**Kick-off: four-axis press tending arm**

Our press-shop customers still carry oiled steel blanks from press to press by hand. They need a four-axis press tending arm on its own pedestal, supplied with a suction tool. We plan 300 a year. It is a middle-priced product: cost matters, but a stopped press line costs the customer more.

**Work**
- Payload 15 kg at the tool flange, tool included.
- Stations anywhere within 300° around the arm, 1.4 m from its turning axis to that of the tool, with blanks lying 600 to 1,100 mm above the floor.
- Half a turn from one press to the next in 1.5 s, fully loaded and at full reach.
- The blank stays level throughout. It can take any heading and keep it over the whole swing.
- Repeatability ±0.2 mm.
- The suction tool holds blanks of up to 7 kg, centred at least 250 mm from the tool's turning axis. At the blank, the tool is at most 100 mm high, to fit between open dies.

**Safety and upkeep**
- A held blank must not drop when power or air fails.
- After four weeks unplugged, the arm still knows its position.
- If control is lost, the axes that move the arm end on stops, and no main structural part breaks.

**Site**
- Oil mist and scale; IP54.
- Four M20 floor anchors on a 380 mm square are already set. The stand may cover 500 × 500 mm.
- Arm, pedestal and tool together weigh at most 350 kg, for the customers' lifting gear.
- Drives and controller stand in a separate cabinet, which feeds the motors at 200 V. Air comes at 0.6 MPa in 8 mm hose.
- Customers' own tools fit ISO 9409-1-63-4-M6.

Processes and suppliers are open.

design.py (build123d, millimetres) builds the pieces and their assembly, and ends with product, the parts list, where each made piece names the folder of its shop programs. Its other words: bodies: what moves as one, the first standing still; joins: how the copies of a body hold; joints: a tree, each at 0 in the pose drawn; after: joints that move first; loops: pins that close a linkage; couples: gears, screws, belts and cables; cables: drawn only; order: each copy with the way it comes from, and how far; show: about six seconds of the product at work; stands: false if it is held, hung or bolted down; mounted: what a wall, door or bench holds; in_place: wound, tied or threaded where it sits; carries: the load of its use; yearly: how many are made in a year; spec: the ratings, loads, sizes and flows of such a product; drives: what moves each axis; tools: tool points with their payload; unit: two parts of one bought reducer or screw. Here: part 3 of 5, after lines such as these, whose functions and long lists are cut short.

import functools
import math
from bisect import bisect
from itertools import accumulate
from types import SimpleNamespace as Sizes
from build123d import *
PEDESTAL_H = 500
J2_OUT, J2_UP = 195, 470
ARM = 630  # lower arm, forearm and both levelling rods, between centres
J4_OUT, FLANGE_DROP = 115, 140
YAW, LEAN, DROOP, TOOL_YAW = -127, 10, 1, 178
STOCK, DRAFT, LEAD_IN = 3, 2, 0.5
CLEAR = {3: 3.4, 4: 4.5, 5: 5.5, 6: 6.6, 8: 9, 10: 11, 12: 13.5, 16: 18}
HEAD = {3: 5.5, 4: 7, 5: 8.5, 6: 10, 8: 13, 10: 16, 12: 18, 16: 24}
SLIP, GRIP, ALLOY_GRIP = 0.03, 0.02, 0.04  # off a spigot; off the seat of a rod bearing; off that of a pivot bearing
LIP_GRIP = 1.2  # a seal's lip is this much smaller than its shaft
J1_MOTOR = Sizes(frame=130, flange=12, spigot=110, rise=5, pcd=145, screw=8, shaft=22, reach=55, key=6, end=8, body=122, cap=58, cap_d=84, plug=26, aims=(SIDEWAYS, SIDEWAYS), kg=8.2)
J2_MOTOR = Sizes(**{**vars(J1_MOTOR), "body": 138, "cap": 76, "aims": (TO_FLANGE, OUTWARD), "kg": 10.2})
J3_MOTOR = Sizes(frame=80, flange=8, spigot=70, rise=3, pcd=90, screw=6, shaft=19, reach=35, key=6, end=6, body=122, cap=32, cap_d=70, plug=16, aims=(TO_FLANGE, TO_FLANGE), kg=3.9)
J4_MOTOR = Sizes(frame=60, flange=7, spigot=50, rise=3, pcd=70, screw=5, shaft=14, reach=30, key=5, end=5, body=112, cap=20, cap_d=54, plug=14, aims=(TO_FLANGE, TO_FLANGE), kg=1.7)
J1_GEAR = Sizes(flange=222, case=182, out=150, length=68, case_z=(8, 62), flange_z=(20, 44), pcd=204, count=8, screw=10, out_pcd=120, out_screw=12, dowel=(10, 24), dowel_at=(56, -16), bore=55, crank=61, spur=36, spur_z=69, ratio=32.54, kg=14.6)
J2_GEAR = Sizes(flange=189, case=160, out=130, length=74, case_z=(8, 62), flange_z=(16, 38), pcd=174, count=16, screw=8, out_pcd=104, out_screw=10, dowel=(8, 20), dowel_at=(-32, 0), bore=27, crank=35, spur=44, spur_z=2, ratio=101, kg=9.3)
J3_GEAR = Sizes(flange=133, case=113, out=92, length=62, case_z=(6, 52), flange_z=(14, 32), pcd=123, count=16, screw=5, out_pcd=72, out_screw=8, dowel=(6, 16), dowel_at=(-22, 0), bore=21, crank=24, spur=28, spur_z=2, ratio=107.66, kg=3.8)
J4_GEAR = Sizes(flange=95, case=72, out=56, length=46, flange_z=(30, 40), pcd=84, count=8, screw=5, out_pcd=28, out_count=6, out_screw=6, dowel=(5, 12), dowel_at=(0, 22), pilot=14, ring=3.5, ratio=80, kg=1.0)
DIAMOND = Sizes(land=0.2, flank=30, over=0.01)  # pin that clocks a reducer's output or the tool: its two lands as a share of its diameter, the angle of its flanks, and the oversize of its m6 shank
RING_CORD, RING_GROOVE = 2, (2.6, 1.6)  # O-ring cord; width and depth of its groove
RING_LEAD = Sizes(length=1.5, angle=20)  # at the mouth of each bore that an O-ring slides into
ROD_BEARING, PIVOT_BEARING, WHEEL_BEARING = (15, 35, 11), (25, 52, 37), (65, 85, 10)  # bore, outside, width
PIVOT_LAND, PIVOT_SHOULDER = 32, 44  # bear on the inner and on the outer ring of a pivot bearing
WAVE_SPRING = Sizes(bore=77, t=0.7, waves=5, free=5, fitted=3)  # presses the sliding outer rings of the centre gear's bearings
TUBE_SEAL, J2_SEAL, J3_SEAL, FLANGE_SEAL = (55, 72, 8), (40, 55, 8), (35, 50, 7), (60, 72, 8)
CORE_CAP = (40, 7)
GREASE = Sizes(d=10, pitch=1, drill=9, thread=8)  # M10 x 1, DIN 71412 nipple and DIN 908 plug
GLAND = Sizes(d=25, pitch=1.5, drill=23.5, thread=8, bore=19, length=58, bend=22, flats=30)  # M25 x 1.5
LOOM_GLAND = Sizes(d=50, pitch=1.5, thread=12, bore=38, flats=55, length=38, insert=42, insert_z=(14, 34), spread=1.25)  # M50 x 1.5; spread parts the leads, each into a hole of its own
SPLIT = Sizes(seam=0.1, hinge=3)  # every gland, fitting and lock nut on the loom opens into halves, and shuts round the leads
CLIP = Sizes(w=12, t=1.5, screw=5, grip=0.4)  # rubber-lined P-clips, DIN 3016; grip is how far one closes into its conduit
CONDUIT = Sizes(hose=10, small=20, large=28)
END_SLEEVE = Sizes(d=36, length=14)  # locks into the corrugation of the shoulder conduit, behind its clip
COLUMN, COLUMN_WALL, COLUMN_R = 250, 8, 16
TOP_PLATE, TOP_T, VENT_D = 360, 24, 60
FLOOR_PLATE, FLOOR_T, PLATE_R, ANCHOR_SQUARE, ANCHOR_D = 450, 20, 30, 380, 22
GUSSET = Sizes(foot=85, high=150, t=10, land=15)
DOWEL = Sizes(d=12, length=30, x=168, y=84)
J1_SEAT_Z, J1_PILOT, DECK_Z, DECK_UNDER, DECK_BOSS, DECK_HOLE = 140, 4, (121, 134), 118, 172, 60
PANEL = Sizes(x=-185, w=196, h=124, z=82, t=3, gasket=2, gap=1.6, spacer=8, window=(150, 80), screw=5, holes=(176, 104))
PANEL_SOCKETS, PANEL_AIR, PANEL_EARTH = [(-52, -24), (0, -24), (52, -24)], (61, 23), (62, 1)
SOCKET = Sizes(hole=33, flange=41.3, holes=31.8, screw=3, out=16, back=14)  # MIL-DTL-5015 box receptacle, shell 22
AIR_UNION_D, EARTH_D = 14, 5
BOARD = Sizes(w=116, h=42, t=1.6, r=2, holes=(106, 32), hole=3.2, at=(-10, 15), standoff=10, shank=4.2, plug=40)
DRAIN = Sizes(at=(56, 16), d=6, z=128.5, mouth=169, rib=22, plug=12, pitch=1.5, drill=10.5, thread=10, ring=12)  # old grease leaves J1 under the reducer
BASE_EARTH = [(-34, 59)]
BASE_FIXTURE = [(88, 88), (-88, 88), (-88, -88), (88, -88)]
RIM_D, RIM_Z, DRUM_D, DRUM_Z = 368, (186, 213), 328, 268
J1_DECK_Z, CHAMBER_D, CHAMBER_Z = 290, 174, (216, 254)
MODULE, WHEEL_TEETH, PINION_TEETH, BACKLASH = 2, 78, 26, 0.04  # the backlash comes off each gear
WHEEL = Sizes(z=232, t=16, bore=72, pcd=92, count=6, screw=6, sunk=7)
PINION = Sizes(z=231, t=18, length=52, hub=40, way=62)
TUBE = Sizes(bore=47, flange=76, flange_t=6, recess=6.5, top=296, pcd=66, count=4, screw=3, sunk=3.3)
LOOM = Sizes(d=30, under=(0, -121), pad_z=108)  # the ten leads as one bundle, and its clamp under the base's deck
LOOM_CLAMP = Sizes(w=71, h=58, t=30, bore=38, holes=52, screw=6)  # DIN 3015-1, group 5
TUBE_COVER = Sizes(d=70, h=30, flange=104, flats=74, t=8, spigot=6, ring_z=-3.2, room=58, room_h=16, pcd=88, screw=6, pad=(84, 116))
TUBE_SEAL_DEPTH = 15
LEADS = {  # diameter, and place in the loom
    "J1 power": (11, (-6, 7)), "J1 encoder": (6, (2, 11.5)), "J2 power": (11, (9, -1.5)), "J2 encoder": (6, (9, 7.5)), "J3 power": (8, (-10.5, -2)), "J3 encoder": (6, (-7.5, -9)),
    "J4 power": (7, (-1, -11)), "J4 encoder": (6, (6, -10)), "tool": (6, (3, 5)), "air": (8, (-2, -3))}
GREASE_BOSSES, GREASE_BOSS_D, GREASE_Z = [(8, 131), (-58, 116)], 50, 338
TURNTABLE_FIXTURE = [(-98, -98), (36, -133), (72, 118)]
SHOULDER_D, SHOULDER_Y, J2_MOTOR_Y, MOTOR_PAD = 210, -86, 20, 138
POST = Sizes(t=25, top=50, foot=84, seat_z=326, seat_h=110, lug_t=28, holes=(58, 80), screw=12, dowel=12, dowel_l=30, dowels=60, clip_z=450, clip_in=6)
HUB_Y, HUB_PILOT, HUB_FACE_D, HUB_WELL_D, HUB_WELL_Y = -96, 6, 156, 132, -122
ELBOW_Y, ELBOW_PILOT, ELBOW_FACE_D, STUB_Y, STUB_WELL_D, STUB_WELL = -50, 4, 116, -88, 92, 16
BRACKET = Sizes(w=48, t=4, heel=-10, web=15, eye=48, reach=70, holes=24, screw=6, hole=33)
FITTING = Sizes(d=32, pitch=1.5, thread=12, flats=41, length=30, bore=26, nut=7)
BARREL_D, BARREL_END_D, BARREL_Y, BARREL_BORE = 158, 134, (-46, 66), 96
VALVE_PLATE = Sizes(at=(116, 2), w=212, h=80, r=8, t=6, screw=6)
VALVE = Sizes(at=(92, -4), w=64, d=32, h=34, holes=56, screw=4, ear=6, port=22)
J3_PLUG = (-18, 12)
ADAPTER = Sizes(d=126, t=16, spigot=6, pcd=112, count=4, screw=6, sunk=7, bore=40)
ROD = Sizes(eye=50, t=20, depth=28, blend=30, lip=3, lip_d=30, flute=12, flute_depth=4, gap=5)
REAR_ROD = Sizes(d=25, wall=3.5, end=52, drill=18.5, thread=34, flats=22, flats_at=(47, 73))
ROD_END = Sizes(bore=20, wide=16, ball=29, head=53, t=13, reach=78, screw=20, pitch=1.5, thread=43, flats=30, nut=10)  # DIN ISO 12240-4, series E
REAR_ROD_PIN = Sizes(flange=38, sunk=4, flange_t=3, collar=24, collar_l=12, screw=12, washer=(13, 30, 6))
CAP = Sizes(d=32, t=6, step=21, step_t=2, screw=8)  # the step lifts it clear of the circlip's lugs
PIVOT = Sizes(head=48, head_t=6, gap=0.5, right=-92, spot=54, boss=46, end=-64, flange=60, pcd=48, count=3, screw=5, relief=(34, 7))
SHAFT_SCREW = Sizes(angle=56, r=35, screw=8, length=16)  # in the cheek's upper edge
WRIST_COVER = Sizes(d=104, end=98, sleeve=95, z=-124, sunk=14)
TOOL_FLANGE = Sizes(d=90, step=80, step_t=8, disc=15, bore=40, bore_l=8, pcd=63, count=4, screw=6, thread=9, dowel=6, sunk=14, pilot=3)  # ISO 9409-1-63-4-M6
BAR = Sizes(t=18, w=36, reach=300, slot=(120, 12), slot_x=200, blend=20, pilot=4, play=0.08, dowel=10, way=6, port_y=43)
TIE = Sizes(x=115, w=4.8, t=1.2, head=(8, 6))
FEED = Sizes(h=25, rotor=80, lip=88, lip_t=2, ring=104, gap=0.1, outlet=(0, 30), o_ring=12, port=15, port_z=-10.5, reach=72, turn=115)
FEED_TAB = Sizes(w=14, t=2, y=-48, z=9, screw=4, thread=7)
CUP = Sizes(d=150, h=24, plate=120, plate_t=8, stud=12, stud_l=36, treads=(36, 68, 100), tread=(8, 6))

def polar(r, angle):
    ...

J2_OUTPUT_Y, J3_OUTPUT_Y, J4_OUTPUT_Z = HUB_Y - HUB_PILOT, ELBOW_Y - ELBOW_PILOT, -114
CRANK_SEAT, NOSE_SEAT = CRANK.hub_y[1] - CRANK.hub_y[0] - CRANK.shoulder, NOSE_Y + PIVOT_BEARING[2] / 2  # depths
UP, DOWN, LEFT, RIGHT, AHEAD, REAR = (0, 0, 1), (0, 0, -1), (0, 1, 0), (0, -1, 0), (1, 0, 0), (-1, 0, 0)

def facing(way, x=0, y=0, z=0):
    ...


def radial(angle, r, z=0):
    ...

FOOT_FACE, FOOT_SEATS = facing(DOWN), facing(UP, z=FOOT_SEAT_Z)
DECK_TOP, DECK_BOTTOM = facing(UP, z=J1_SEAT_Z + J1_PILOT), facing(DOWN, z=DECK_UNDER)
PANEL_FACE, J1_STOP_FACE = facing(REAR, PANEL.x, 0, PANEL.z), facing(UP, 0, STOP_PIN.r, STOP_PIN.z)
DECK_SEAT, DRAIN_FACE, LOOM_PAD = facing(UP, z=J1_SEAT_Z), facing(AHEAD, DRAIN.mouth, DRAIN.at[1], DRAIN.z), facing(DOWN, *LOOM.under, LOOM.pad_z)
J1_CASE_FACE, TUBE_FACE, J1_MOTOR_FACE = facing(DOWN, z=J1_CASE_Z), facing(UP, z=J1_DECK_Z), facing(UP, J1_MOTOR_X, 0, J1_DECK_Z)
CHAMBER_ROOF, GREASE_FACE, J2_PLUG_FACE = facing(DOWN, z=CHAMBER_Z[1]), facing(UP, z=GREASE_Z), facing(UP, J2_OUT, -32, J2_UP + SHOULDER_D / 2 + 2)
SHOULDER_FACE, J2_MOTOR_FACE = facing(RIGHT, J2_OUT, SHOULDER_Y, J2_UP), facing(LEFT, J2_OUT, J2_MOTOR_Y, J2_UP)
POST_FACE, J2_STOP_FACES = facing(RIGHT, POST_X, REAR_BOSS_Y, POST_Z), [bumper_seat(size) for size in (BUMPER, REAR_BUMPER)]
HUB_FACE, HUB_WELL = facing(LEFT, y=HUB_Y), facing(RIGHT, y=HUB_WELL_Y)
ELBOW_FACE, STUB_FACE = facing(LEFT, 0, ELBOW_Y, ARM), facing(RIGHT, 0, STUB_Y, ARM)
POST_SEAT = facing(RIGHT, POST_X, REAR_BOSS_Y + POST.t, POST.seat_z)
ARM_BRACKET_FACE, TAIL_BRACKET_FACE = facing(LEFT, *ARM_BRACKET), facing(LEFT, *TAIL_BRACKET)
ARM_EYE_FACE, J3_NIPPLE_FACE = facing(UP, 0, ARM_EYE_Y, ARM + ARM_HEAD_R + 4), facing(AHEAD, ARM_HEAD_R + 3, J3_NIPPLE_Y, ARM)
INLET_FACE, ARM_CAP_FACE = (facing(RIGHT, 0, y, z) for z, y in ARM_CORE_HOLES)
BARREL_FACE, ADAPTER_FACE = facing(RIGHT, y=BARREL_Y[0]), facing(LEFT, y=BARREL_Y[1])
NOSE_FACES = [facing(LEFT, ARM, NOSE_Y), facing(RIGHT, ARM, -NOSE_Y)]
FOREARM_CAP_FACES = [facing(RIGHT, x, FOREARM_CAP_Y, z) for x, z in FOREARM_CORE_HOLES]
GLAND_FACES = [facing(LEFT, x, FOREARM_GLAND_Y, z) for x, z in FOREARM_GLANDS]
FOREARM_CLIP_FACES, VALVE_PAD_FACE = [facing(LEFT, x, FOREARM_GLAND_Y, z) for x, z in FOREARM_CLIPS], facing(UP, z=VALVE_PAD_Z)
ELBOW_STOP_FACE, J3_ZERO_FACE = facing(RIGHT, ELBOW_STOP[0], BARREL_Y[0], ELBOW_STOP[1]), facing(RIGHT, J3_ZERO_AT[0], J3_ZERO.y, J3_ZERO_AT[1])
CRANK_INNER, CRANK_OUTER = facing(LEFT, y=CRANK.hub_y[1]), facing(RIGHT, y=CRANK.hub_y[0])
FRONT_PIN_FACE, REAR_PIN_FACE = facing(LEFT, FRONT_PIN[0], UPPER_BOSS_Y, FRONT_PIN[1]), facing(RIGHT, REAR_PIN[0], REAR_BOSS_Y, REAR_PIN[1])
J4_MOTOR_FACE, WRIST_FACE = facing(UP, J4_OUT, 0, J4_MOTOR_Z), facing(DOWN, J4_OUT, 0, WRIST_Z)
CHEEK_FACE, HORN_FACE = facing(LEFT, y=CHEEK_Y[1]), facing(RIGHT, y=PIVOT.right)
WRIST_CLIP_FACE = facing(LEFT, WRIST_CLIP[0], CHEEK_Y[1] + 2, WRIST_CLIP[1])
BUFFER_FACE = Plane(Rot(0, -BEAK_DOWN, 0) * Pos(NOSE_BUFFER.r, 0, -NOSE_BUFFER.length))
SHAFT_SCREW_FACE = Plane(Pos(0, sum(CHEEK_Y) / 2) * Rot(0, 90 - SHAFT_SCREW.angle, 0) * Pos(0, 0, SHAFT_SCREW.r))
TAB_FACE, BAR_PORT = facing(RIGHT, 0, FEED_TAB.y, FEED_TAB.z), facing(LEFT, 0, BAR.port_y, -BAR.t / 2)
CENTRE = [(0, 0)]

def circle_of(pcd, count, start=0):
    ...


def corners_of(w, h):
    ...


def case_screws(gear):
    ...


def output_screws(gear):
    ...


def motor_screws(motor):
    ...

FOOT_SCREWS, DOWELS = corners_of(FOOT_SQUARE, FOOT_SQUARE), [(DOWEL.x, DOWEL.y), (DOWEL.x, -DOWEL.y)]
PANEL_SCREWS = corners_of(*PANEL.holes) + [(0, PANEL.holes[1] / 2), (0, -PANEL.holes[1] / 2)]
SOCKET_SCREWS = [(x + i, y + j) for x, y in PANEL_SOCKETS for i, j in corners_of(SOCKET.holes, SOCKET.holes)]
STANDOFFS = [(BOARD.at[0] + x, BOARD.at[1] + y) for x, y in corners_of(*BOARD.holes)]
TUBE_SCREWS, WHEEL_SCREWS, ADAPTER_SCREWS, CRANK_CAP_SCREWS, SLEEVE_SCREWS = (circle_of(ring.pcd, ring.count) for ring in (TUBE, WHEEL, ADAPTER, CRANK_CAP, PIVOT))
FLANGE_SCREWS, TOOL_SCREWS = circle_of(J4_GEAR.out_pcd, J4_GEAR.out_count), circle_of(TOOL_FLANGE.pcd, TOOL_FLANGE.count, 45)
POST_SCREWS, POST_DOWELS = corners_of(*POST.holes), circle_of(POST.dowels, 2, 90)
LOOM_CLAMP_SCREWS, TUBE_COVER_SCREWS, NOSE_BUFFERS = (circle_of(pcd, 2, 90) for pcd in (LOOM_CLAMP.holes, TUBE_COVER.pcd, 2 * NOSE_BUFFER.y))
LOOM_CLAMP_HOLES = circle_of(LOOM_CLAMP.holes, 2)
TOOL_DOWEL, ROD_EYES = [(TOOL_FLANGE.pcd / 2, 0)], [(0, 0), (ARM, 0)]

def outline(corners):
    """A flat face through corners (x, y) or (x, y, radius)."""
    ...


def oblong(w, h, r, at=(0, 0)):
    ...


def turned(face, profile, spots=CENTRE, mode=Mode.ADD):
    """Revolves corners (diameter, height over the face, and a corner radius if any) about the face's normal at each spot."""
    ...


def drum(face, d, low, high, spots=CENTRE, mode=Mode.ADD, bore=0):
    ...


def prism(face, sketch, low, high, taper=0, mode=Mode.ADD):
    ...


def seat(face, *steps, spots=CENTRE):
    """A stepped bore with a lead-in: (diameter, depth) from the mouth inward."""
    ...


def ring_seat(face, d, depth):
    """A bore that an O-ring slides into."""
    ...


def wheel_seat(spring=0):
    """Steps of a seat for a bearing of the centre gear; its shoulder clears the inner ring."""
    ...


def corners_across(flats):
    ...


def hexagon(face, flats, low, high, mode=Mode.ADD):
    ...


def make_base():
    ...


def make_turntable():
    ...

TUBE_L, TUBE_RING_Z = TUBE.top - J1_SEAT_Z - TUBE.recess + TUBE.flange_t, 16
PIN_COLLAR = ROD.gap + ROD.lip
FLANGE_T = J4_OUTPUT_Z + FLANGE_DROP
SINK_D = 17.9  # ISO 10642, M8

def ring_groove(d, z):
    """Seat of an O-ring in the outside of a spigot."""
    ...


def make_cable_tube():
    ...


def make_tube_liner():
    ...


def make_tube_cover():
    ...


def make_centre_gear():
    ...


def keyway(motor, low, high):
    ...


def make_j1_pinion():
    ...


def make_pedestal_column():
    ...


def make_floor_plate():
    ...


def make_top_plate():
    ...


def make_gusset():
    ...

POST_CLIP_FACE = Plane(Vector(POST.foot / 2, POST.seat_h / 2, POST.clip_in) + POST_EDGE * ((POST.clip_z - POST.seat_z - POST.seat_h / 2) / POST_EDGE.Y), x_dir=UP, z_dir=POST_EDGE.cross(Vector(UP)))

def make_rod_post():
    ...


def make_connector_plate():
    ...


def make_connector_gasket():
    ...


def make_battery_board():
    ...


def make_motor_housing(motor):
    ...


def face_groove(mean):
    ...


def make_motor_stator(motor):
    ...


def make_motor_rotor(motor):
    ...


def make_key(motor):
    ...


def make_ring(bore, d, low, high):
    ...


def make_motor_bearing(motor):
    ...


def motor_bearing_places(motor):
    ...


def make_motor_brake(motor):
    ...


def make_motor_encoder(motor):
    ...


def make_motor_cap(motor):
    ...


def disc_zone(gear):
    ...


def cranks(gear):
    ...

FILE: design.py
def make_reducer_case(gear):
    (low, high), (under, over), (first, last), d, bore = gear.case_z, gear.flange_z, disc_zone(gear), gear.case - SLIP, gear.out + 12
    with BuildPart() as case:
        turned(Plane.XY, [(bore, low), (d, low), (d, under), (gear.flange, under), (gear.flange, over), (d, over), (d, high - 1), (d - 2, high), (bore, high), (bore, last + 1), (bore - 5, last + 1), (bore - 5, first - 1), (bore, first - 1)])
        ring_groove(d, over + 5)
        drum(Plane.XY, CLEAR[gear.screw], under, over, case_screws(gear), Mode.SUBTRACT)
    return case.part


def output_depth(gear):
    return 1.8 * gear.out_screw


def make_reducer_carrier(gear):
    (first, last), d, step, seal = disc_zone(gear), gear.out - SLIP, gear.out - 8, gear.case_z[0] + 6
    with BuildPart() as carrier:
        turned(Plane.XY, [(0, 0), (d - 1, 0), (d, 0.5), (d, seal), (step, seal), (step, first), (0, first)])
        turned(Plane.XY, [(0, last), (step, last), (step, gear.case_z[1]), (d, gear.case_z[1]), (d, gear.length), (0, gear.length)])
        drum(Plane.XY, gear.out_screw + 3, first, last, output_screws(gear))
        drum(Plane.XY, gear.bore, 0, gear.length, mode=Mode.SUBTRACT)
        drum(Plane.XY, 0.45 * gear.spur, 12, gear.length, cranks(gear), Mode.SUBTRACT)
        if gear is J1_GEAR:
            drum(Plane.XY, TUBE.flange + 0.2, 0, TUBE.recess, mode=Mode.SUBTRACT)
            drum(Plane.XY, TUBE.screw, TUBE.recess, TUBE.recess + 8, TUBE_SCREWS, Mode.SUBTRACT)
            ring_seat(facing(DOWN, z=TUBE.recess), gear.bore, 2 * RING_LEAD.length)
            drum(Plane.XY, DRAIN.d, 0, first, [DRAIN.at], Mode.SUBTRACT)
            seat(facing(UP, z=gear.length), *wheel_seat())
        else:
            drum(Plane.XY, gear.spur + 2, 0, 12, cranks(gear), Mode.SUBTRACT)
            drum(Plane.XY, gear.bore + 16, last + 4, gear.length, mode=Mode.SUBTRACT)
        drum(Plane.XY, gear.out_screw, 0, output_depth(gear), output_screws(gear), Mode.SUBTRACT)
        drum(Plane.XY, gear.dowel[0], 0, gear.dowel[1] / 2 + 1, [gear.dowel_at], Mode.SUBTRACT)
        face_groove(gear.out - 6)
    return carrier.part


def make_reducer_bearing(gear):
    with BuildPart() as bearing:  # angular contact: its balls are drawn as one ring
        drum(Plane.XY, gear.out + 12, 0, 10, bore=gear.out - 7.95)
        for z in (0, 9):
            drum(Plane.XY, gear.out + 4, z, z + 1, mode=Mode.SUBTRACT, bore=gear.out)
    return bearing.part


def reducer_bearing_places(gear):
    return [Pos(0, 0, gear.case_z[0] + 6), Pos(0, 0, gear.case_z[1] - 10)]


def make_cycloid_disc(gear):
    first, last = disc_zone(gear)
    t = (last - first - 1) / 2
    with BuildPart() as disc:
        drum(Plane.XY, gear.out + 6, 0, t, bore=gear.bore + 2)
        drum(Plane.XY, gear.out_screw + 6, 0, t, output_screws(gear), Mode.SUBTRACT)
        drum(Plane.XY, 0.45 * gear.spur, 0, t, cranks(gear), Mode.SUBTRACT)
    return disc.part


def disc_places(gear):
    first, last = disc_zone(gear)
    return [Pos(0, 0, first), Pos(0, 0, (first + last + 1) / 2)]


def make_crankshaft(gear):
    with BuildPart() as crank:  # with its spur gear
        drum(Plane.XY, 0.45 * gear.spur, min(gear.spur_z, 12), max(gear.spur_z, gear.length))
        drum(Plane.XY, gear.spur, gear.spur_z, gear.spur_z + 9)
    return crank.part


def make_j1_input():
    """The reducer's hollow input gear, with the flange and bearing seats of the centre gear."""
    low, wheel = J1_GEAR.length - WHEEL_BEARING[2], WHEEL.z - J1_SEAT_Z
    top, bore, journal, spigot = CHAMBER_Z[1] - J1_SEAT_Z, TUBE_SEAL[0] + 2, WHEEL_BEARING[0], WHEEL.bore - SLIP
    teeth = 2 * J1_GEAR.crank - J1_GEAR.spur - 1
    with BuildPart() as sleeve:
        turned(Plane.XY, [(bore, low), (journal, low), (journal, J1_GEAR.length), (spigot, J1_GEAR.length), (spigot, J1_GEAR.spur_z), (teeth, J1_GEAR.spur_z), (teeth, wheel - 10), (WHEEL.pcd + 12, wheel - 10), (WHEEL.pcd + 12, wheel), (spigot, wheel), (spigot, top - 1),
                          (spigot - 2, top), (journal, top), (journal, top + WHEEL_BEARING[2]), (bore, top + WHEEL_BEARING[2])])
        drum(Plane.XY, WHEEL.screw, wheel - 10, wheel, WHEEL_SCREWS, Mode.SUBTRACT)
    return sleeve.part


def make_input_gear(motor, gear, hub, tip, head):
    """The long pinion that comes with a solid reducer, in its motor's frame; its screw's head sits at the depth head."""
    top, floor, stem = -motor.rise - 2, -motor.reach - 1, 2 * gear.crank - gear.spur - 1
    with BuildPart() as pinion:
        turned(Plane.XY, [(motor.shaft, top), (hub, top), (hub, floor - 2), (hub - 4, floor - 4), (stem, floor - 4), (stem, -tip), (HEAD[motor.end] + 1, -tip), (HEAD[motor.end] + 1, -head), (CLEAR[motor.end], -head),
                          (CLEAR[motor.end], floor), (motor.shaft, floor)])
        keyway(motor, floor, top)
    return pinion.part


# ---- Strain wave unit of J4, bought ----
def make_wave_case():
    (under, over), d = J4_GEAR.flange_z, J4_GEAR.case - SLIP
    with BuildPart() as case:  # circular spline, on the housing of the output bearing
        turned(Plane.XY, [(J4_GEAR.out + 0.5, 2), (d, 2), (d, under), (J4_GEAR.flange, under), (J4_GEAR.flange, over), (d, over), (d, J4_GEAR.length - 0.5), (d - 1, J4_GEAR.length), (53, J4_GEAR.length), (53, 34), (58, 34), (58, 17),
                          (66, 17), (66, 6), (J4_GEAR.out + 0.5, 6)])
        ring_groove(d, over + J4_GEAR.ring)
        drum(Plane.XY, CLEAR[J4_GEAR.screw], under, over, case_screws(J4_GEAR), Mode.SUBTRACT)
    return case.part


def make_wave_output():
    with BuildPart() as output:  # output hub, with the flexspline's cup
        turned(Plane.XY, [(0, 4), (J4_GEAR.pilot, 4), (J4_GEAR.pilot, 0), (J4_GEAR.out, 0), (J4_GEAR.out, 17), (34, 17), (34, 19), (52, 19), (52, 45), (50, 45), (50, 20.5), (0, 20.5)])
        drum(Plane.XY, J4_GEAR.out_screw, 0, 12, FLANGE_SCREWS, Mode.SUBTRACT)
        drum(Plane.XY, J4_GEAR.dowel[0], 0, J4_GEAR.dowel[1] / 2 + 1, [J4_GEAR.dowel_at], Mode.SUBTRACT)
    return output.part


def make_wave_generator():
    top, floor = -J4_MOTOR.rise - 2, -J4_MOTOR.reach - 0.5
    with BuildPart() as cam:  # in its motor's frame
        turned(Plane.XY, [(J4_MOTOR.shaft, top), (28, top), (28, -22), (49.6, -22), (49.6, -30), (28, -30), (28, floor - 3), (CLEAR[J4_MOTOR.end], floor - 3), (CLEAR[J4_MOTOR.end], floor), (J4_MOTOR.shaft, floor)])
        keyway(J4_MOTOR, floor, top)
    return cam.part


# ---- Other bought parts ----
@functools.cache
def make_cap_screw(size, length):
    with BuildPart() as screw:
        turned(Plane.XY, [(0, -length), (size - 1, -length), (size, 0.5 - length), (size, 0), (HEAD[size], 0), (HEAD[size], 0.9 * size), (HEAD[size] - 0.2 * size, size), (0, size)])
        hexagon(Plane.XY, 0.8 * size, 0.45 * size, size, Mode.SUBTRACT)
    return screw.part


@functools.cache
def make_sunk_screw(length):
    with BuildPart() as screw:
        turned(Plane.XY, [(0, -length), (6.4, -length), (8, 0.8 - length), (8, 4 - SINK_D / 2), (SINK_D, 0), (0, 0)])
        hexagon(Plane.XY, 5, -3.5, 0, Mode.SUBTRACT)
    return screw.part


def make_nut(size, flats, high):
    with BuildPart() as nut:
        hexagon(Plane.XY, flats, 0, high)
        drum(Plane.XY, size, 0, high, mode=Mode.SUBTRACT)
    return nut.part


def make_dowel(d, length):
    with BuildPart() as dowel:
        turned(Plane.XY, [(0, 0), (0.8 * d, 0), (d, 0.1 * d), (d, length - 0.1 * d), (0.8 * d, length), (0, length)])
    return dowel.part


def make_diamond_pin(d, length):
    """The round shank is pressed in. The head bears on two lands, at +y and -y, so that it clocks its mate and leaves the centring to the pilot."""
    shank, head, land = d + DIAMOND.over, d - SLIP, DIAMOND.land * d / 2
    waist = land + d / 2 * math.tan(math.radians(DIAMOND.flank))
    with BuildPart() as pin:
        turned(Plane.XY, [(0, 0), (0.8 * d, 0), (shank, 0.1 * d), (shank, length / 2), (head, length / 2), (head, length - 0.1 * d), (0.8 * d, length), (0, length)])
        for side in (-1, 1):
            relief = outline([(side * land, -d / 2), (side * d, -d / 2), (side * d, d / 2), (side * land, d / 2), (side * waist, 0)])
            prism(Plane.XY, relief, length / 2, length, mode=Mode.SUBTRACT)
    return pin.part


def make_o_ring(mean):
    with BuildPart() as ring:
        Torus(mean / 2, RING_CORD / 2)
    return ring.part


def make_lip_seal(bore, d, wide):
    with BuildPart() as seal:
        turned(Plane.XY, [(bore + 1, 0), (d, 0), (d, wide), (d - 3, wide), (d - 3, 1.5), (bore + 4, 1.5), (bore + 4, wide - 1), (bore + 1.5, wide - 1), (bore - LIP_GRIP, wide - 2), (bore + 1, wide - 3.5)])
    return seal.part


def make_core_cap():
    with BuildPart() as cap:
        turned(Plane.XY, [(0, 0), (CORE_CAP[0], 0), (CORE_CAP[0], -CORE_CAP[1]), (CORE_CAP[0] - 8, -CORE_CAP[1]), (CORE_CAP[0] - 8, -2), (0, -2)])
    return cap.part


def make_circlip(size):
    r = size.groove / 2
    with BuildPart() as clip:
        drum(Plane.XY, size.groove, 0, size.t)
        drum(Plane.XY, size.groove - 1.6 * size.back, 0, size.t, [(0.2 * size.back, 0)], Mode.SUBTRACT)
        lugs = [polar(r - size.lug / 2 - 0.1, side * math.degrees(size.lug / r)) for side in (-1, 1)]
        drum(Plane.XY, size.lug - 0.2, 0, size.t, lugs)
        drum(Plane.XY, 2.5, 0, size.t, lugs, Mode.SUBTRACT)
        prism(Plane.XY, oblong(r, size.lug, 0, (r, 0)), 0, size.t, mode=Mode.SUBTRACT)
    return clip.part


def make_centre_bearing(ring):
    bore, d, wide = WHEEL_BEARING
    pitch, ball = (bore + d) / 2, 0.55 * wide
    with BuildPart() as race:  # the balls are drawn as one ring, on the inner race
        drum(Plane.XY, pitch - 3 if ring == "inner" else d, 0, wide, bore=bore if ring == "inner" else pitch + 3)
        with Locations((0, 0, wide / 2)):
            Torus(pitch / 2, (ball - SLIP) / 2) if ring == "inner" else Torus(pitch / 2, ball / 2, mode=Mode.SUBTRACT)
    return race.part


def make_wave_spring():
    rise, count = (WAVE_SPRING.fitted - WAVE_SPRING.t) / 2, 12 * WAVE_SPRING.waves
    rims = [Edge.make_spline([Vector(*polar(d / 2, 360 * k / count), rise * (1 - math.cos(math.radians(30 * k)))) for k in range(count)], periodic=True) for d in (WAVE_SPRING.bore + 1, WHEEL_BEARING[1] - 0.2)]
    with BuildPart() as spring:
        add(Solid.extrude(Face.make_surface_from_curves(*rims), (0, 0, WAVE_SPRING.t)))
    return spring.part


def make_loom_clamp():
    """One half, with the loom along y."""
    with BuildPart() as half:
        extrude(oblong(LOOM_CLAMP.w, LOOM_CLAMP.t, 6), LOOM_CLAMP.h / 2)
        drum(facing(LEFT, z=LOOM_CLAMP.h / 2), LOOM_CLAMP.bore, -LOOM_CLAMP.t, LOOM_CLAMP.t, mode=Mode.SUBTRACT)
        drum(Plane.XY, CLEAR[LOOM_CLAMP.screw], 0, LOOM_CLAMP.h, LOOM_CLAMP_HOLES, Mode.SUBTRACT)
    return half.part


def make_set_screw(size, length):
    with BuildPart() as screw:
        turned(Plane.XY, [(0, -length), (size - 1.2, -length), (size, 0.6 - length), (size, 0), (0, 0)])
        hexagon(Plane.XY, size / 2, -0.6 * size, 0, Mode.SUBTRACT)
    return screw.part


def make_buffer(size):
    with BuildPart() as buffer:
        turned(Plane.XY, [(0, -size.stud), (size.screw, -size.stud), (size.screw, 0), (size.d, 0), (size.d, size.length, size.edge), (0, size.length)])
    return buffer.part


def make_bumper(size):
    return make_ring(size.screw + 0.5, size.d, 0, size.length)


def make_rod_end():
    """The shank points along x."""
    size = ROD_END
    with BuildPart() as end:
        drum(Plane.XY, size.head, -size.t / 2, size.t / 2)
        turned(facing(AHEAD), [(0, size.ball / 2), (size.t, size.ball / 2), (size.t, size.head / 2 - 6), (size.screw, size.head / 2), (size.screw, size.reach - 1), (size.screw - 2, size.reach), (0, size.reach)])
        Sphere((size.ball + SLIP) / 2, mode=Mode.SUBTRACT)
    return end.part


def make_rod_end_ball():
    with BuildPart() as ball:
        Sphere(ROD_END.ball / 2)
        drum(Plane.XY, ROD_END.head, -ROD_END.wide / 2, ROD_END.wide / 2, mode=Mode.INTERSECT, bore=ROD_END.bore)
    return ball.part


def make_hole_plug(size):
    with BuildPart() as plug:
        turned(Plane.XY, [(0, -size.length), (size.d - 1.5, -size.length), (size.d, 2 - size.length), (size.d, 0), (size.head, 0), (size.head - 2, size.head_t), (0, size.head_t)])
    return plug.part


def make_grease_nipple():
    with BuildPart() as nipple:
        hexagon(Plane.XY, 11, 0, 4)
        turned(Plane.XY, [(0, -5.5), (GREASE.d, -5.5), (GREASE.d, 0), (7, 4), (4.5, 7.5), (6.5, 10), (5, 12), (0, 12)])
    return nipple.part


def make_grease_plug():
    with BuildPart() as plug:
        turned(Plane.XY, [(0, -GREASE.thread), (GREASE.d, -GREASE.thread), (GREASE.d, 0), (14, 0), (14, 3), (0, 3)])
        hexagon(Plane.XY, 5, -2, 3, Mode.SUBTRACT)
    return plug.part


def make_socket():
    with BuildPart() as socket:
        extrude(oblong(SOCKET.flange, SOCKET.flange, 4), 3)
        turned(Plane.XY, [(0, -PANEL.t - SOCKET.back), (SOCKET.hole - 1, -PANEL.t - SOCKET.back), (SOCKET.hole - 1, SOCKET.out), (SOCKET.hole - 4, SOCKET.out), (SOCKET.hole - 4, 5), (0, 5)])
        drum(Plane.XY, 2.5, 5, 12, circle_of(16, 8))
        drum(Plane.XY, CLEAR[SOCKET.screw], 0, 3, corners_of(SOCKET.holes, SOCKET.holes), Mode.SUBTRACT)
    return socket.part


def make_air_union():
    with BuildPart() as union:
        hexagon(Plane.XY, 17, 0, 5)
        drum(Plane.XY, AIR_UNION_D, -18, 14)
        drum(Plane.XY, 6, -18, 14, mode=Mode.SUBTRACT)
    return union.part


def split(across, low, high):
    """Parts a fitting along its passage, but for a hinge at its rim."""
    prism(facing(LEFT), oblong(200, 200, 0), -SPLIT.seam / 2, SPLIT.seam / 2, mode=Mode.SUBTRACT)
    drum(Plane.XY, SPLIT.hinge, low, high, [(-across / 2, 0)])


def make_loom_gland():
    size = LOOM_GLAND
    with BuildPart() as gland:
        turned(Plane.XY, [(0, -size.thread), (size.d, -size.thread), (size.d, size.length, 3), (0, size.length)])
        hexagon(Plane.XY, size.flats, 0, 7)
        hexagon(Plane.XY, size.flats, size.insert_z[0] + 2, size.insert_z[1] - 2)
        drum(Plane.XY, size.bore, -size.thread, size.length, mode=Mode.SUBTRACT)
        drum(Plane.XY, size.insert, *size.insert_z, mode=Mode.SUBTRACT)
        split(corners_across(size.flats), 0, 7)
    return gland.part


def make_gland_insert():
    with BuildPart() as insert:
        drum(Plane.XY, LOOM_GLAND.insert, *LOOM_GLAND.insert_z)
        for d, (x, y) in LEADS.values():
            drum(Plane.XY, d, *LOOM_GLAND.insert_z, [(LOOM_GLAND.spread * x, LOOM_GLAND.spread * y)], Mode.SUBTRACT)
    return insert.part


def make_gland():
    with BuildPart() as gland:
        drum(Plane.XY, GLAND.d, -GLAND.thread, GLAND.length)
        hexagon(Plane.XY, GLAND.flats, 0, 20)
        hexagon(Plane.XY, GLAND.flats, 34, GLAND.length - 6)
        drum(Plane.XY, GLAND.bore, -GLAND.thread, GLAND.length, mode=Mode.SUBTRACT)
        split(corners_across(GLAND.flats), 0, 20)
    return gland.part


def make_conduit_elbow(size):
    with BuildPart() as elbow:
        hexagon(Plane.XY, size.flats, 0, 4)
        drum(Plane.XY, size.d, -size.thread, 4)
        drum(Plane.XY, size.bore, -size.thread, 4, mode=Mode.SUBTRACT)
        revolve(facing(UP, z=4) * Face(Wire.make_circle(size.d / 2), [Wire.make_circle(size.bore / 2)]), Axis((size.bend, 0, 4), LEFT), 90)
        drum(Plane((size.bend, 0, 4 + size.bend), z_dir=(1, 0, 0)), size.d + 3, 0, size.bend, bore=size.bore)
        split(corners_across(size.flats), 0, 4)
    return elbow.part


def make_conduit_fitting():
    with BuildPart() as fitting:
        hexagon(Plane.XY, FITTING.flats, 0, 8)
        turned(Plane.XY, [(0, -FITTING.thread), (FITTING.d, -FITTING.thread), (FITTING.d, 8), (FITTING.flats - 2, 8), (FITTING.flats - 2, FITTING.length - 8), (FITTING.d + 2, FITTING.length), (0, FITTING.length)])
        drum(Plane.XY, FITTING.bore, -FITTING.thread, FITTING.length, mode=Mode.SUBTRACT)
        split(corners_across(FITTING.flats), 0, 8)
    return fitting.part


def make_fitting_nut():
    with BuildPart() as nut:
        add(make_nut(FITTING.d, FITTING.flats, FITTING.nut))
        split(corners_across(FITTING.flats), 0, FITTING.nut)
    return nut.part


def make_end_sleeve():
    with BuildPart() as sleeve:
        drum(Plane.XY, END_SLEEVE.d, 0, END_SLEEVE.length, bore=CONDUIT.large - CLIP.grip)
        split(END_SLEEVE.d, 0, END_SLEEVE.length)
    return sleeve.part


def clip_eye(d):
    return Vector(0, d / 2 + 9, d / 2 + CLIP.t)


def make_clip(d, grip=CLIP.grip):
    with BuildPart() as clip:
        extrude(oblong(CLIP.w, clip_eye(d).Y + 6, 0, (0, clip_eye(d).Y / 2 - 3)), CLIP.t + 0.5)
        eye = Plane(clip_eye(d), z_dir=(1, 0, 0))
        drum(eye, d + 2 * CLIP.t - 0.2, -CLIP.w / 2, CLIP.w / 2)
        drum(eye, d - grip, -CLIP.w / 2, CLIP.w / 2, mode=Mode.SUBTRACT)
        drum(Plane.XY, CLEAR[CLIP.screw], 0, CLIP.t + 0.5, mode=Mode.SUBTRACT)
    return clip.part


TIED_HOSE = (BAR.w / 2 + CONDUIT.hose / 2, -CONDUIT.hose / 2)  # y and z, beside the bar and flush with its top


def make_cable_tie():
    side, r = BAR.w / 2, CONDUIT.hose / 2
    with BuildPart() as tie:
        for t, mode in ((TIE.t, Mode.ADD), (0, Mode.SUBTRACT)):
            loop = outline([(-side - t, -BAR.t - t), (side + t / 2, -BAR.t - t), (side + 2 * r + t, -r - 2 - t / 2, r + t - 0.1), (side + 2 * r + t, t, r + t - 0.1), (-side - t, t)])
            prism(facing(AHEAD), loop, -TIE.w / 2, TIE.w / 2, mode=mode)
        prism(facing(RIGHT, 0, -side, -BAR.t / 2), oblong(TIE.head[0], TIE.head[0], 1), 0, TIE.head[1])
    return tie.part


def make_ejector():
    with BuildPart() as ejector:
        extrude(oblong(VALVE.d, VALVE.w, 3), VALVE.h)
        extrude(oblong(VALVE.holes + 10, 14, 4), VALVE.ear)
        for y in (8, 24):  # solenoids for supply and blow-off
            prism(Plane.XY, oblong(VALVE.d - 6, 14, 3, (0, y)), VALVE.h, VALVE.h + 20)
        prism(Plane.XY, oblong(VALVE.d - 10, 22, 3, (0, -14)), VALVE.h, VALVE.h + 11)  # vacuum switch
        drum(facing(REAR, -VALVE.d / 2, 0, VALVE.port), 14, 0, 6, [(-18, 0), (0, 0), (18, 0)], bore=5)  # vacuum, air, cable
        drum(Plane((VALVE.d / 2, 0, 22), x_dir=LEFT, z_dir=(1, 0, 0)), 12, 0, 3, [(-16, 0), (16, 0)], bore=6)
        drum(facing(RIGHT, 0, -VALVE.w / 2, VALVE.port), GREASE.d, -10, 0, mode=Mode.SUBTRACT)
        drum(Plane.XY, CLEAR[VALVE.screw], 0, VALVE.ear, [(-VALVE.holes / 2, 0), (VALVE.holes / 2, 0)], Mode.SUBTRACT)
    return ejector.part


def make_silencer():
    with BuildPart() as silencer:
        turned(Plane.XY, [(0, -7), (GREASE.d, -7), (GREASE.d, 0), (12, 0), (12, 16), (18, 16), (18, 36, 3), (0, 36)])
    return silencer.part


def make_cup_plate():
    with BuildPart() as plate:
        turned(Plane.XY, [(6, -CUP.plate_t), (CUP.plate, -CUP.plate_t), (CUP.plate - 6, 0), (CUP.stud, 0), (CUP.stud, CUP.stud_l), (6, CUP.stud_l)])
    return plate.part


def make_suction_cup():
    top, lip = -CUP.plate_t, -CUP.plate_t - CUP.h
    with BuildPart() as cup:
        turned(Plane.XY, [(10, top), (CUP.plate + 22, top, 4), (CUP.plate + 16, top - 12, 3), (CUP.d, lip + 2), (CUP.d - 3, lip), (CUP.plate + 4, top - 13, 4), (CUP.plate, top - 6), (10, top - 6)])
        wide, high = CUP.tread
        for d in CUP.treads:  # they cut through the oil on the sheet, and take the side load
            drum(Plane.XY, d + wide, top - 6 - high, top - 6, bore=d - wide)
        for angle in (0, 60, 120):
            prism(Plane.XY.rotated((0, 0, angle)), oblong(CUP.treads[-1] + wide + 2, 4, 0), top - 6, top - 6 - high, mode=Mode.SUBTRACT)
    return cup.part


def make_hose_elbow():
    with BuildPart() as elbow:
        hexagon(Plane.XY, 17, -6, 2)
        drum(Plane.XY, 16, 2, 19)
        drum(Plane((0, 0, 11), z_dir=REAR), 15, 0, 22)
        drum(Plane.XY, CUP.stud, -6, 0, mode=Mode.SUBTRACT)
        drum(Plane.XY, 6, 0, 14, mode=Mode.SUBTRACT)
        drum(Plane((0, 0, 11), z_dir=REAR), 6, 0, 22, mode=Mode.SUBTRACT)
    return elbow.part


def make_feed_rotor():
    """It has the tool flange's face underneath, and fits that face on top; its seals and bearings aren't drawn."""
    size, pilot, bore, low = FEED, TOOL_FLANGE.bore - BAR.play, TOOL_FLANGE.bore, -FEED.h
    with BuildPart() as rotor:
        turned(Plane.XY, [(0, low + TOOL_FLANGE.bore_l), (bore, low + TOOL_FLANGE.bore_l), (bore, low + LEAD_IN), (bore + 2 * LEAD_IN, low), (size.lip, low), (size.lip, low + size.lip_t), (size.rotor, low + size.lip_t),
                          (size.rotor, -size.lip_t), (size.lip, -size.lip_t), (size.lip, 0), (pilot, 0), (pilot, BAR.pilot - LEAD_IN), (pilot - 2 * LEAD_IN, BAR.pilot), (0, BAR.pilot)])
        drum(Plane.XY, CLEAR[TOOL_FLANGE.screw], low, 0, TOOL_SCREWS, Mode.SUBTRACT)
        drum(Plane.XY, TOOL_FLANGE.dowel, low, 0, TOOL_DOWEL, Mode.SUBTRACT)
        drum(facing(LEFT, z=size.port_z), BAR.way + 1, size.outlet[1] - BAR.way / 2 - 1, size.lip, mode=Mode.SUBTRACT)
        drum(Plane.XY, BAR.way, low, size.port_z, [size.outlet], Mode.SUBTRACT)
        drum(Plane.XY, size.o_ring + RING_GROOVE[0], low, low + RING_GROOVE[1], [size.outlet], Mode.SUBTRACT, size.o_ring - RING_GROOVE[0])
    return rotor.part

TAB_SCREW_Z = WRIST_COVER.z + FLANGE_DROP + FEED_TAB.z
FEED_PORT = radial(FEED.turn, FEED.reach, FEED.port_z)


def make_feed_ring():
    size, low, high, tab = FEED, FEED.lip_t + FEED.gap - FEED.h, -FEED.lip_t - FEED.gap, facing(RIGHT, y=FEED_TAB.y)
    with BuildPart() as ring:
        drum(Plane.XY, size.ring, low, high, bore=size.rotor + size.gap)
        drum(FEED_PORT, size.port, size.ring / 2 - size.reach - 2, 0)
        drum(FEED_PORT, BAR.way + 1, -size.reach, 0, mode=Mode.SUBTRACT)
        drum(Plane.XY, size.rotor + 2 * BAR.way, size.port_z - 4, size.port_z + 4, mode=Mode.SUBTRACT)
        top = TAB_SCREW_Z + FEED_TAB.w / 2
        prism(tab, outline([(-FEED_TAB.w / 2, high - 1), (FEED_TAB.w / 2, high - 1), (FEED_TAB.w / 2, top, 4), (-FEED_TAB.w / 2, top, 4)]), 0, FEED_TAB.t)
        drum(tab, CLEAR[FEED_TAB.screw], 0, FEED_TAB.t, [(0, TAB_SCREW_Z)], Mode.SUBTRACT)
    return ring.part


def make_port_elbow():
    with BuildPart() as elbow:
        hexagon(Plane.XY, 14, 1, 4)
        drum(Plane.XY, 13.5, 0, 1)  # its captive sealing ring
        drum(Plane.XY, GREASE.d, -7, 0)
        drum(Plane.XY, 14, 4, 19)
        drum(facing(AHEAD, z=11), 13, 0, 22)
        drum(Plane.XY, BAR.way, -7, 15, mode=Mode.SUBTRACT)
        drum(facing(AHEAD, z=11), BAR.way - 1, 0, 22, mode=Mode.SUBTRACT)
    return elbow.part


# ---- Where the links stand ----
BASE = Pos(0, 0, PEDESTAL_H)
TURN = BASE * Rot(0, 0, YAW)
SHOULDER = TURN * Pos(J2_OUT, 0, J2_UP)
LOWER = SHOULDER * Rot(0, -LEAN, 0)
ELBOW = LOWER * Pos(0, 0, ARM) * Rot(0, LEAN, 0)
FORE = ELBOW * Rot(0, DROOP, 0)
WRIST = FORE * Pos(ARM, 0, 0) * Rot(0, -DROOP, 0)
TOOL = WRIST * Pos(J4_OUT, 0, -FLANGE_DROP) * Rot(0, 0, TOOL_YAW - YAW)
FLIP = Rot(180, 0, 0)


def on(link, face, out=0, turn=0):
    return link * face.location * Pos(0, 0, out) * Rot(0, 0, turn)


PANEL_AT = on(BASE, PANEL_FACE, PANEL.gap)
PANEL_OUT = PANEL_AT * Pos(0, 0, PANEL.t)
BOARD_AT = PANEL_OUT * Pos(*BOARD.at, -BOARD.standoff) * FLIP
J1_GEAR_AT, J1_CASE_AT = BASE * Pos(0, 0, J1_SEAT_Z), TURN * Pos(0, 0, J1_SEAT_Z)
TUBE_AT = J1_GEAR_AT * Pos(0, 0, TUBE.recess - TUBE.flange_t)
J2_GEAR_AT, J2_CASE_AT = on(LOWER, HUB_FACE, -HUB_PILOT), on(TURN, SHOULDER_FACE, SHOULDER_Y - J2_OUTPUT_Y) * FLIP
J3_GEAR_AT, J3_CASE_AT = on(LOWER, ELBOW_FACE, -ELBOW_PILOT), on(FORE, BARREL_FACE, BARREL_Y[0] - J3_OUTPUT_Y) * FLIP
J4_GEAR_AT, J4_CASE_AT = TOOL * Pos(0, 0, FLANGE_T), WRIST * Pos(J4_OUT, 0, J4_OUTPUT_Z)
J1_MOTOR_AT, J1_ROTOR_AT = on(TURN, J1_MOTOR_FACE, turn=90), on(TURN, J1_MOTOR_FACE, turn=180 / PINION_TEETH)
J2_MOTOR_AT, ADAPTER_AT, J4_MOTOR_AT = on(TURN, J2_MOTOR_FACE, turn=180), on(FORE, ADAPTER_FACE), on(WRIST, J4_MOTOR_FACE)
J3_MOTOR_AT = on(FORE, ADAPTER_FACE, ADAPTER.t, -90)
PINION_AT, WHEEL_AT = J1_ROTOR_AT * Pos(0, 0, PINION.z - J1_DECK_Z), TURN * Pos(0, 0, WHEEL.z)
WHEEL_BEARINGS_AT = [J1_GEAR_AT * Pos(0, 0, J1_GEAR.length - WHEEL_BEARING[2]), TURN * Pos(0, 0, CHAMBER_Z[1])]
STUB_AT, CRANK_CAP_AT = on(LOWER, STUB_FACE, -STUB_WELL), on(ELBOW, CRANK_OUTER)
SHAFT_AT, SLEEVE_AT = on(WRIST, CHEEK_FACE, PIVOT.gap) * FLIP, on(WRIST, HORN_FACE) * FLIP
POST_AT, INLET_AT, EARTH_AT = on(TURN, POST_SEAT), on(LOWER, INLET_FACE, turn=-90), on(BASE, DECK_BOTTOM) * Pos(*BASE_EARTH[0])
COVER_AT, FEED_AT, BAR_AT = WRIST * Pos(J4_OUT, 0, WRIST_COVER.z), WRIST * Pos(J4_OUT, 0, -FLANGE_DROP), TOOL * Pos(0, 0, -FEED.h)
CUP_AT, PORT_AT, TAB_AT = BAR_AT * Pos(BAR.reach, 0, -BAR.t), on(BAR_AT, BAR_PORT), on(COVER_AT, TAB_FACE, FEED_TAB.t)
HOSE_ELBOW_AT = CUP_AT * Pos(0, 0, CUP.stud_l) * Rot(0, 0, -15)
PINS_AT, ROD_AT = [on(ELBOW, FRONT_PIN_FACE), on(WRIST, FRONT_PIN_FACE)], on(ELBOW, FRONT_PIN_FACE, ROD.gap, DROOP)
REAR_PINS_AT = [on(TURN, POST_FACE, turn=90 + LEAN), on(ELBOW, REAR_PIN_FACE, turn=LEAN - 90)]
ROD_ENDS_AT = [pin * Pos(0, 0, REAR_ROD_PIN.collar_l + ROD_END.wide / 2) for pin in REAR_PINS_AT]
ROD_MOUTHS_AT, WASHERS_AT = [on(end, facing(AHEAD, REAR_ROD.end)) for end in ROD_ENDS_AT], [end * Pos(0, 0, ROD_END.wide / 2) for end in ROD_ENDS_AT]
PIVOTS_AT = [on(ELBOW, CRANK_OUTER, -CRANK_SEAT), on(FORE, NOSE_FACES[1], -NOSE_SEAT)]
LOOM_CLAMP_AT, TUBE_COVER_AT = on(BASE, LOOM_PAD, turn=90), on(TURN, TUBE_FACE)
LOOM_GLAND_AT = TUBE_COVER_AT * Pos(0, 0, TUBE_COVER.h)
CAPS_AT = [*(pin * Pos(0, 0, PIN_COLLAR + ROD_BEARING[2]) for pin in PINS_AT), PIVOTS_AT[0] * Pos(0, 0, PIVOT_BEARING[2] - CAP.step_t), PINION_AT * FLIP * Pos(0, 0, -CAP.step_t)]
J1_BUMPER_AT, ELBOW_BUMPER_AT, BUFFERS_AT = on(BASE, J1_STOP_FACE), on(FORE, ELBOW_STOP_FACE), on(WRIST, BUFFER_FACE)
BUMPERS_AT, SHAFT_SCREW_AT = [on(TURN, face) for face in J2_STOP_FACES], on(WRIST, SHAFT_SCREW_FACE, PIVOT_LAND / 2 + SHAFT_SCREW.length - SHAFT_SCREW.r)
HOLE_PLUGS_AT = [*(BASE * Pos(*spot, DECK_Z[1]) for spot in BASE_FIXTURE), *(TURN * Pos(*spot, DRUM_Z) for spot in TURNTABLE_FIXTURE)]
CORE_CAPS_AT = [on(LOWER, ARM_CAP_FACE), *(on(FORE, face) for face in FOREARM_CAP_FACES)]
NIPPLES_AT = [on(TURN, GREASE_FACE) * Pos(*GREASE_BOSSES[0]), on(LOWER, HUB_WELL), on(LOWER, J3_NIPPLE_FACE)]
PLUGS_AT = [on(TURN, GREASE_FACE) * Pos(*GREASE_BOSSES[1]), on(TURN, J2_PLUG_FACE), on(FORE, VALVE_PAD_FACE) * Pos(*J3_PLUG)]
BRACKETS_AT = [on(LOWER, ARM_BRACKET_FACE), on(FORE, TAIL_BRACKET_FACE)]
FITTINGS_AT = [bracket * Pos(BRACKET.eye, 0, BRACKET.reach) for bracket in BRACKETS_AT]
CLIPS_AT = [on(POST_AT, POST_CLIP_FACE), on(FORE, FOREARM_CLIP_FACES[0]), on(WRIST, WRIST_CLIP_FACE), on(FORE, FOREARM_CLIP_FACES[1])]
END_SLEEVE_AT = on(CLIPS_AT[0], facing(REAR, *clip_eye(CONDUIT.large)), CLIP.w / 2)
GLANDS_AT, VALVE_PLATE_AT = [on(FORE, face) for face in GLAND_FACES], on(FORE, VALVE_PAD_FACE)
VALVE_AT = VALVE_PLATE_AT * Pos(*VALVE.at, VALVE_PLATE.t)
J2_INPUT, J3_INPUT = Sizes(tip=J2_MOTOR_Y - J2_OUTPUT_Y - 2, head=101), Sizes(tip=BARREL_Y[1] + ADAPTER.t - J3_OUTPUT_Y - 2, head=103)

SCREWS = {  # size, length, count; class 12.9
    "Foot screw": (16, 50, 4), "Connector plate screw": (5, 12, 6), "Socket screw": (3, 6, 12), "Board screw": (3, 6, 4), "Earth screw": (5, 10, 1),
    "Rear pin screw": (12, 60, 2), "Elbow bumper screw": (16, 65, 1), "Loom clamp screw": (6, 65, 2), "Tube cover screw": (6, 20, 2), "Clip screw": (5, 10, 4), "Bracket screw": (6, 12, 4),
    "J1 case screw": (10, 40, 8), "J1 output screw": (12, 40, 9), "J1 motor screw": (8, 25, 4), "Centre gear screw": (6, 16, 6), "Tube screw": (3, 8, 4), "Post screw": (12, 45, 4),
    "J2 case screw": (8, 35, 16), "J2 output screw": (10, 35, 9), "J2 motor screw": (8, 25, 4), "J2 input screw": (8, 60, 1),
    "J3 case screw": (5, 30, 16), "J3 output screw": (8, 40, 9), "J3 motor screw": (6, 18, 4), "J3 input screw": (6, 80, 1), "Adapter screw": (6, 20, 4), "Crank cap screw": (4, 16, 4),
    "J4 case screw": (5, 45, 8), "J4 output screw": (6, 20, 6), "J4 motor screw": (5, 16, 4), "J4 input screw": (5, 12, 1), "Sleeve screw": (5, 16, 3),
    "Tool screw": (6, 50, 4), "Tab screw": (4, 8, 1), "Valve plate screw": (6, 16, 2), "Ejector screw": (4, 12, 2)}
CYCLOIDS = {"J1": J1_GEAR, "J2": J2_GEAR, "J3": J3_GEAR}
MOTORS = {"J1": J1_MOTOR, "J2": J2_MOTOR, "J3": J3_MOTOR, "J4": J4_MOTOR}
RING_SQUEEZED = RING_GROOVE[1] / 2
RINGS = {  # mean diameter
    **{f"{j} case O-ring": gear.case - RING_GROOVE[1] for j, gear in {**CYCLOIDS, "J4": J4_GEAR}.items()}, **{f"{j} output O-ring": gear.out - 6 for j, gear in CYCLOIDS.items()},
    **{f"{j} motor O-ring": MOTORS[j].spigot + RING_CORD for j in ("J1", "J2")}, "Tube O-ring": TUBE_SEAL[0] - RING_GROOVE[1], "Adapter O-ring": BARREL_BORE - RING_GROOVE[1], "Drain O-ring": DRAIN.ring,
    "Cover O-ring": TUBE_SEAL[1] - RING_GROOVE[1], "Tool O-ring": FEED.o_ring}


def placed(where, spots, part):
    return [where * (spot if isinstance(spot, Location) else Pos(*spot)) * part for spot in spots]


def screws(where, spots, name):
    return placed(where, spots, make_cap_screw(*SCREWS[name][:2]))


def output_dowel(where, gear):
    """The pin's lands lie across the radius."""
    x, y = gear.dowel_at
    return where * Pos(x, y, -gear.dowel[1] / 2) * Rot(0, 0, math.degrees(math.atan2(y, x))) * make_diamond_pin(*gear.dowel)


def each_at(places, part, out=0):
    return [place * Pos(0, 0, out) * part for place in places]


if __name__ == "__main__":
    assembly = Compound(children=[
        make_floor_plate(),  # Floor plate-1
        Pos(0, 0, FLOOR_T) * make_pedestal_column(),  # Pedestal column-1
        *placed(Pos(0, 0, FLOOR_T), [Rot(0, 0, angle) * Pos(COLUMN / 2, GUSSET.t / 2) * Rot(90, 0, 0) for angle in range(0, 360, 90)], make_gusset()),  # Gusset
        Pos(0, 0, PEDESTAL_H - TOP_T) * make_top_plate(),  # Top plate-1
        *placed(BASE * Pos(0, 0, -DOWEL.length / 2), DOWELS, make_dowel(DOWEL.d, DOWEL.length)),  # Foot dowel
        BASE * make_base(),  # Base-1
        *screws(on(BASE, FOOT_SEATS), FOOT_SCREWS, "Foot screw"),  # Foot screw
        on(BASE, PANEL_FACE) * make_connector_gasket(),  # Connector gasket-1
        *placed(on(BASE, PANEL_FACE), PANEL_SCREWS, make_ring(PANEL.screw + 0.3, PANEL.spacer, 0, PANEL.gap)),  # Gasket spacer
        PANEL_AT * make_connector_plate(),  # Connector plate-1
        *screws(PANEL_OUT, PANEL_SCREWS, "Connector plate screw"),  # Connector plate screw
        PANEL_OUT * Pos(*PANEL_SOCKETS[0]) * make_socket(),  # Power socket-1
        PANEL_OUT * Pos(*PANEL_SOCKETS[1]) * make_socket(),  # Signal socket-1
        PANEL_OUT * Pos(*PANEL_SOCKETS[2]) * make_socket(),  # Arm socket-1
        *screws(PANEL_OUT * Pos(0, 0, 3), SOCKET_SCREWS, "Socket screw"),  # Socket screw
        PANEL_OUT * Pos(*PANEL_AIR) * make_air_union(),  # Air union-1
        PANEL_AT * Pos(*PANEL_AIR, -4) * make_nut(AIR_UNION_D, 17, 4),  # Air union nut-1
        PANEL_OUT * Pos(*PANEL_EARTH) * FLIP * make_ring(0, EARTH_D, 0, 12),  # Earth stud-1
        *each_at([PANEL_AT * Pos(*PANEL_EARTH) * FLIP, EARTH_AT], make_ring(EARTH_D + 0.3, 2 * EARTH_D, 0, 0.6)),  # Earth washer
        *screws(EARTH_AT * Pos(0, 0, 0.6), CENTRE, "Earth screw"),  # Earth screw
        PANEL_AT * Pos(*PANEL_EARTH, -0.6) * FLIP * make_nut(EARTH_D, 8, 4.7),  # Earth nut-1
        *placed(PANEL_OUT * Pos(0, 0, -BOARD.standoff), [Pos(x, y, BOARD.standoff) * FLIP for x, y in STANDOFFS], make_ring(3, BOARD.shank, 0, BOARD.standoff)),  # Standoff
        BOARD_AT * make_battery_board(),  # Battery board-1
        *screws(BOARD_AT * Pos(0, 0, BOARD.t), corners_of(*BOARD.holes), "Board screw"),  # Board screw

        J1_CASE_AT * make_reducer_case(J1_GEAR),  # J1 reducer case-1
        J1_GEAR_AT * make_reducer_carrier(J1_GEAR),  # J1 reducer carrier-1
        *placed(J1_GEAR_AT, reducer_bearing_places(J1_GEAR), make_reducer_bearing(J1_GEAR)),  # J1 main bearing
        *placed(J1_GEAR_AT, disc_places(J1_GEAR), make_cycloid_disc(J1_GEAR)),  # J1 cycloid disc
        *placed(J1_GEAR_AT, cranks(J1_GEAR), make_crankshaft(J1_GEAR)),  # J1 crankshaft
        J1_GEAR_AT * Pos(0, 0, J1_GEAR.case_z[0]) * make_lip_seal(J1_GEAR.out, J1_GEAR.out + 12, 5),  # J1 output seal-1
        J1_CASE_AT * Pos(0, 0, J1_GEAR.flange_z[1] + 5) * make_o_ring(RINGS["J1 case O-ring"]),  # J1 case O-ring-1
        J1_GEAR_AT * Pos(0, 0, RING_SQUEEZED) * make_o_ring(RINGS["J1 output O-ring"]),  # J1 output O-ring-1
        *screws(J1_CASE_AT * Pos(0, 0, J1_GEAR.flange_z[0]) * FLIP, case_screws(J1_GEAR), "J1 case screw"),  # J1 case screw
        *screws(on(BASE, DECK_BOTTOM), output_screws(J1_GEAR), "J1 output screw"),  # J1 output screw
        output_dowel(J1_GEAR_AT, J1_GEAR),  # J1 dowel-1
        J1_GEAR_AT * Pos(*DRAIN.at, -RING_SQUEEZED) * make_o_ring(RINGS["Drain O-ring"]),  # Drain O-ring-1
        on(BASE, DRAIN_FACE) * make_set_screw(DRAIN.plug, DRAIN.thread),  # Drain plug-1
        J1_CASE_AT * make_j1_input(),  # J1 reducer input-1
        *each_at(WHEEL_BEARINGS_AT, make_centre_bearing("inner")),  # Centre bearing inner
        *each_at(WHEEL_BEARINGS_AT, make_centre_bearing("outer")),  # Centre bearing outer
        WHEEL_BEARINGS_AT[1] * Pos(0, 0, WHEEL_BEARING[2]) * make_wave_spring(),  # Wave spring-1
        WHEEL_AT * make_centre_gear(),  # Centre gear-1
        *screws(WHEEL_AT * Pos(0, 0, WHEEL.t - WHEEL.sunk), WHEEL_SCREWS, "Centre gear screw"),  # Centre gear screw
        TUBE_AT * make_cable_tube(),  # Cable tube-1
        *screws(TUBE_AT * Pos(0, 0, TUBE.sunk) * FLIP, TUBE_SCREWS, "Tube screw"),  # Tube screw
        TUBE_AT * Pos(0, 0, TUBE_RING_Z) * make_o_ring(RINGS["Tube O-ring"]),  # Tube O-ring-1
        BASE * Pos(0, 0, TUBE.top) * make_tube_liner(),  # Tube liner-1
        TURN * make_turntable(),  # Turntable-1
        TUBE_COVER_AT * make_tube_cover(),  # Tube cover-1
        TUBE_COVER_AT * Pos(0, 0, TUBE_COVER.ring_z) * make_o_ring(RINGS["Cover O-ring"]),  # Cover O-ring-1
        *screws(TUBE_COVER_AT * Pos(0, 0, TUBE_COVER.t), TUBE_COVER_SCREWS, "Tube cover screw"),  # Tube cover screw
        LOOM_GLAND_AT * make_loom_gland(),  # Loom gland-1
        LOOM_GLAND_AT * make_gland_insert(),  # Gland insert-1
        *placed(LOOM_CLAMP_AT, [Pos(), Pos(0, 0, LOOM_CLAMP.h) * FLIP], make_loom_clamp()),  # Loom clamp
        on(LOOM_CLAMP_AT, facing(LEFT, z=LOOM_CLAMP.h / 2)) * make_ring(LOOM.d, LOOM_CLAMP.bore, -LOOM_CLAMP.t / 2, LOOM_CLAMP.t / 2),  # Loom insert-1
        *screws(LOOM_CLAMP_AT * Pos(0, 0, LOOM_CLAMP.h), LOOM_CLAMP_HOLES, "Loom clamp screw"),  # Loom clamp screw
        POST_AT * make_rod_post(),  # Rod post-1
        *placed(on(TURN, POST_SEAT, -POST.dowel_l / 2), POST_DOWELS, make_dowel(POST.dowel, POST.dowel_l)),  # Post dowel
        *screws(on(TURN, POST_SEAT, POST.t), POST_SCREWS, "Post screw"),  # Post screw
        on(TURN, TUBE_FACE, TUBE_SEAL[2] - TUBE_SEAL_DEPTH) * FLIP * make_lip_seal(*TUBE_SEAL),  # Tube seal-1
        J1_MOTOR_AT * make_motor_housing(J1_MOTOR),  # J1 motor housing-1
        J1_MOTOR_AT * make_motor_stator(J1_MOTOR),  # J1 motor stator-1
        J1_ROTOR_AT * make_motor_rotor(J1_MOTOR),  # J1 motor rotor-1
        *placed(J1_MOTOR_AT, motor_bearing_places(J1_MOTOR), make_motor_bearing(J1_MOTOR)),  # J1 motor bearing
        J1_MOTOR_AT * make_motor_brake(J1_MOTOR),  # J1 motor brake-1
        J1_MOTOR_AT * make_motor_encoder(J1_MOTOR),  # J1 motor encoder-1
        J1_MOTOR_AT * make_motor_cap(J1_MOTOR),  # J1 motor cap-1
        J1_ROTOR_AT * make_key(J1_MOTOR),  # J1 key-1
        *screws(J1_MOTOR_AT * Pos(0, 0, J1_MOTOR.flange), motor_screws(J1_MOTOR), "J1 motor screw"),  # J1 motor screw
        J1_MOTOR_AT * Pos(0, 0, -RING_SQUEEZED) * make_o_ring(RINGS["J1 motor O-ring"]),  # J1 motor O-ring-1
        PINION_AT * make_j1_pinion(),  # J1 pinion-1

        J2_CASE_AT * make_reducer_case(J2_GEAR),  # J2 reducer case-1
        J2_GEAR_AT * make_reducer_carrier(J2_GEAR),  # J2 reducer carrier-1
        *placed(J2_GEAR_AT, reducer_bearing_places(J2_GEAR), make_reducer_bearing(J2_GEAR)),  # J2 main bearing
        *placed(J2_GEAR_AT, disc_places(J2_GEAR), make_cycloid_disc(J2_GEAR)),  # J2 cycloid disc
        *placed(J2_GEAR_AT, cranks(J2_GEAR), make_crankshaft(J2_GEAR)),  # J2 crankshaft
        J2_GEAR_AT * Pos(0, 0, J2_GEAR.case_z[0]) * make_lip_seal(J2_GEAR.out, J2_GEAR.out + 12, 5),  # J2 output seal-1
        J2_CASE_AT * Pos(0, 0, J2_GEAR.flange_z[1] + 5) * make_o_ring(RINGS["J2 case O-ring"]),  # J2 case O-ring-1
        J2_GEAR_AT * Pos(0, 0, RING_SQUEEZED) * make_o_ring(RINGS["J2 output O-ring"]),  # J2 output O-ring-1
        *screws(J2_CASE_AT * Pos(0, 0, J2_GEAR.flange_z[0]) * FLIP, case_screws(J2_GEAR), "J2 case screw"),  # J2 case screw
        *screws(on(LOWER, HUB_WELL), output_screws(J2_GEAR), "J2 output screw"),  # J2 output screw
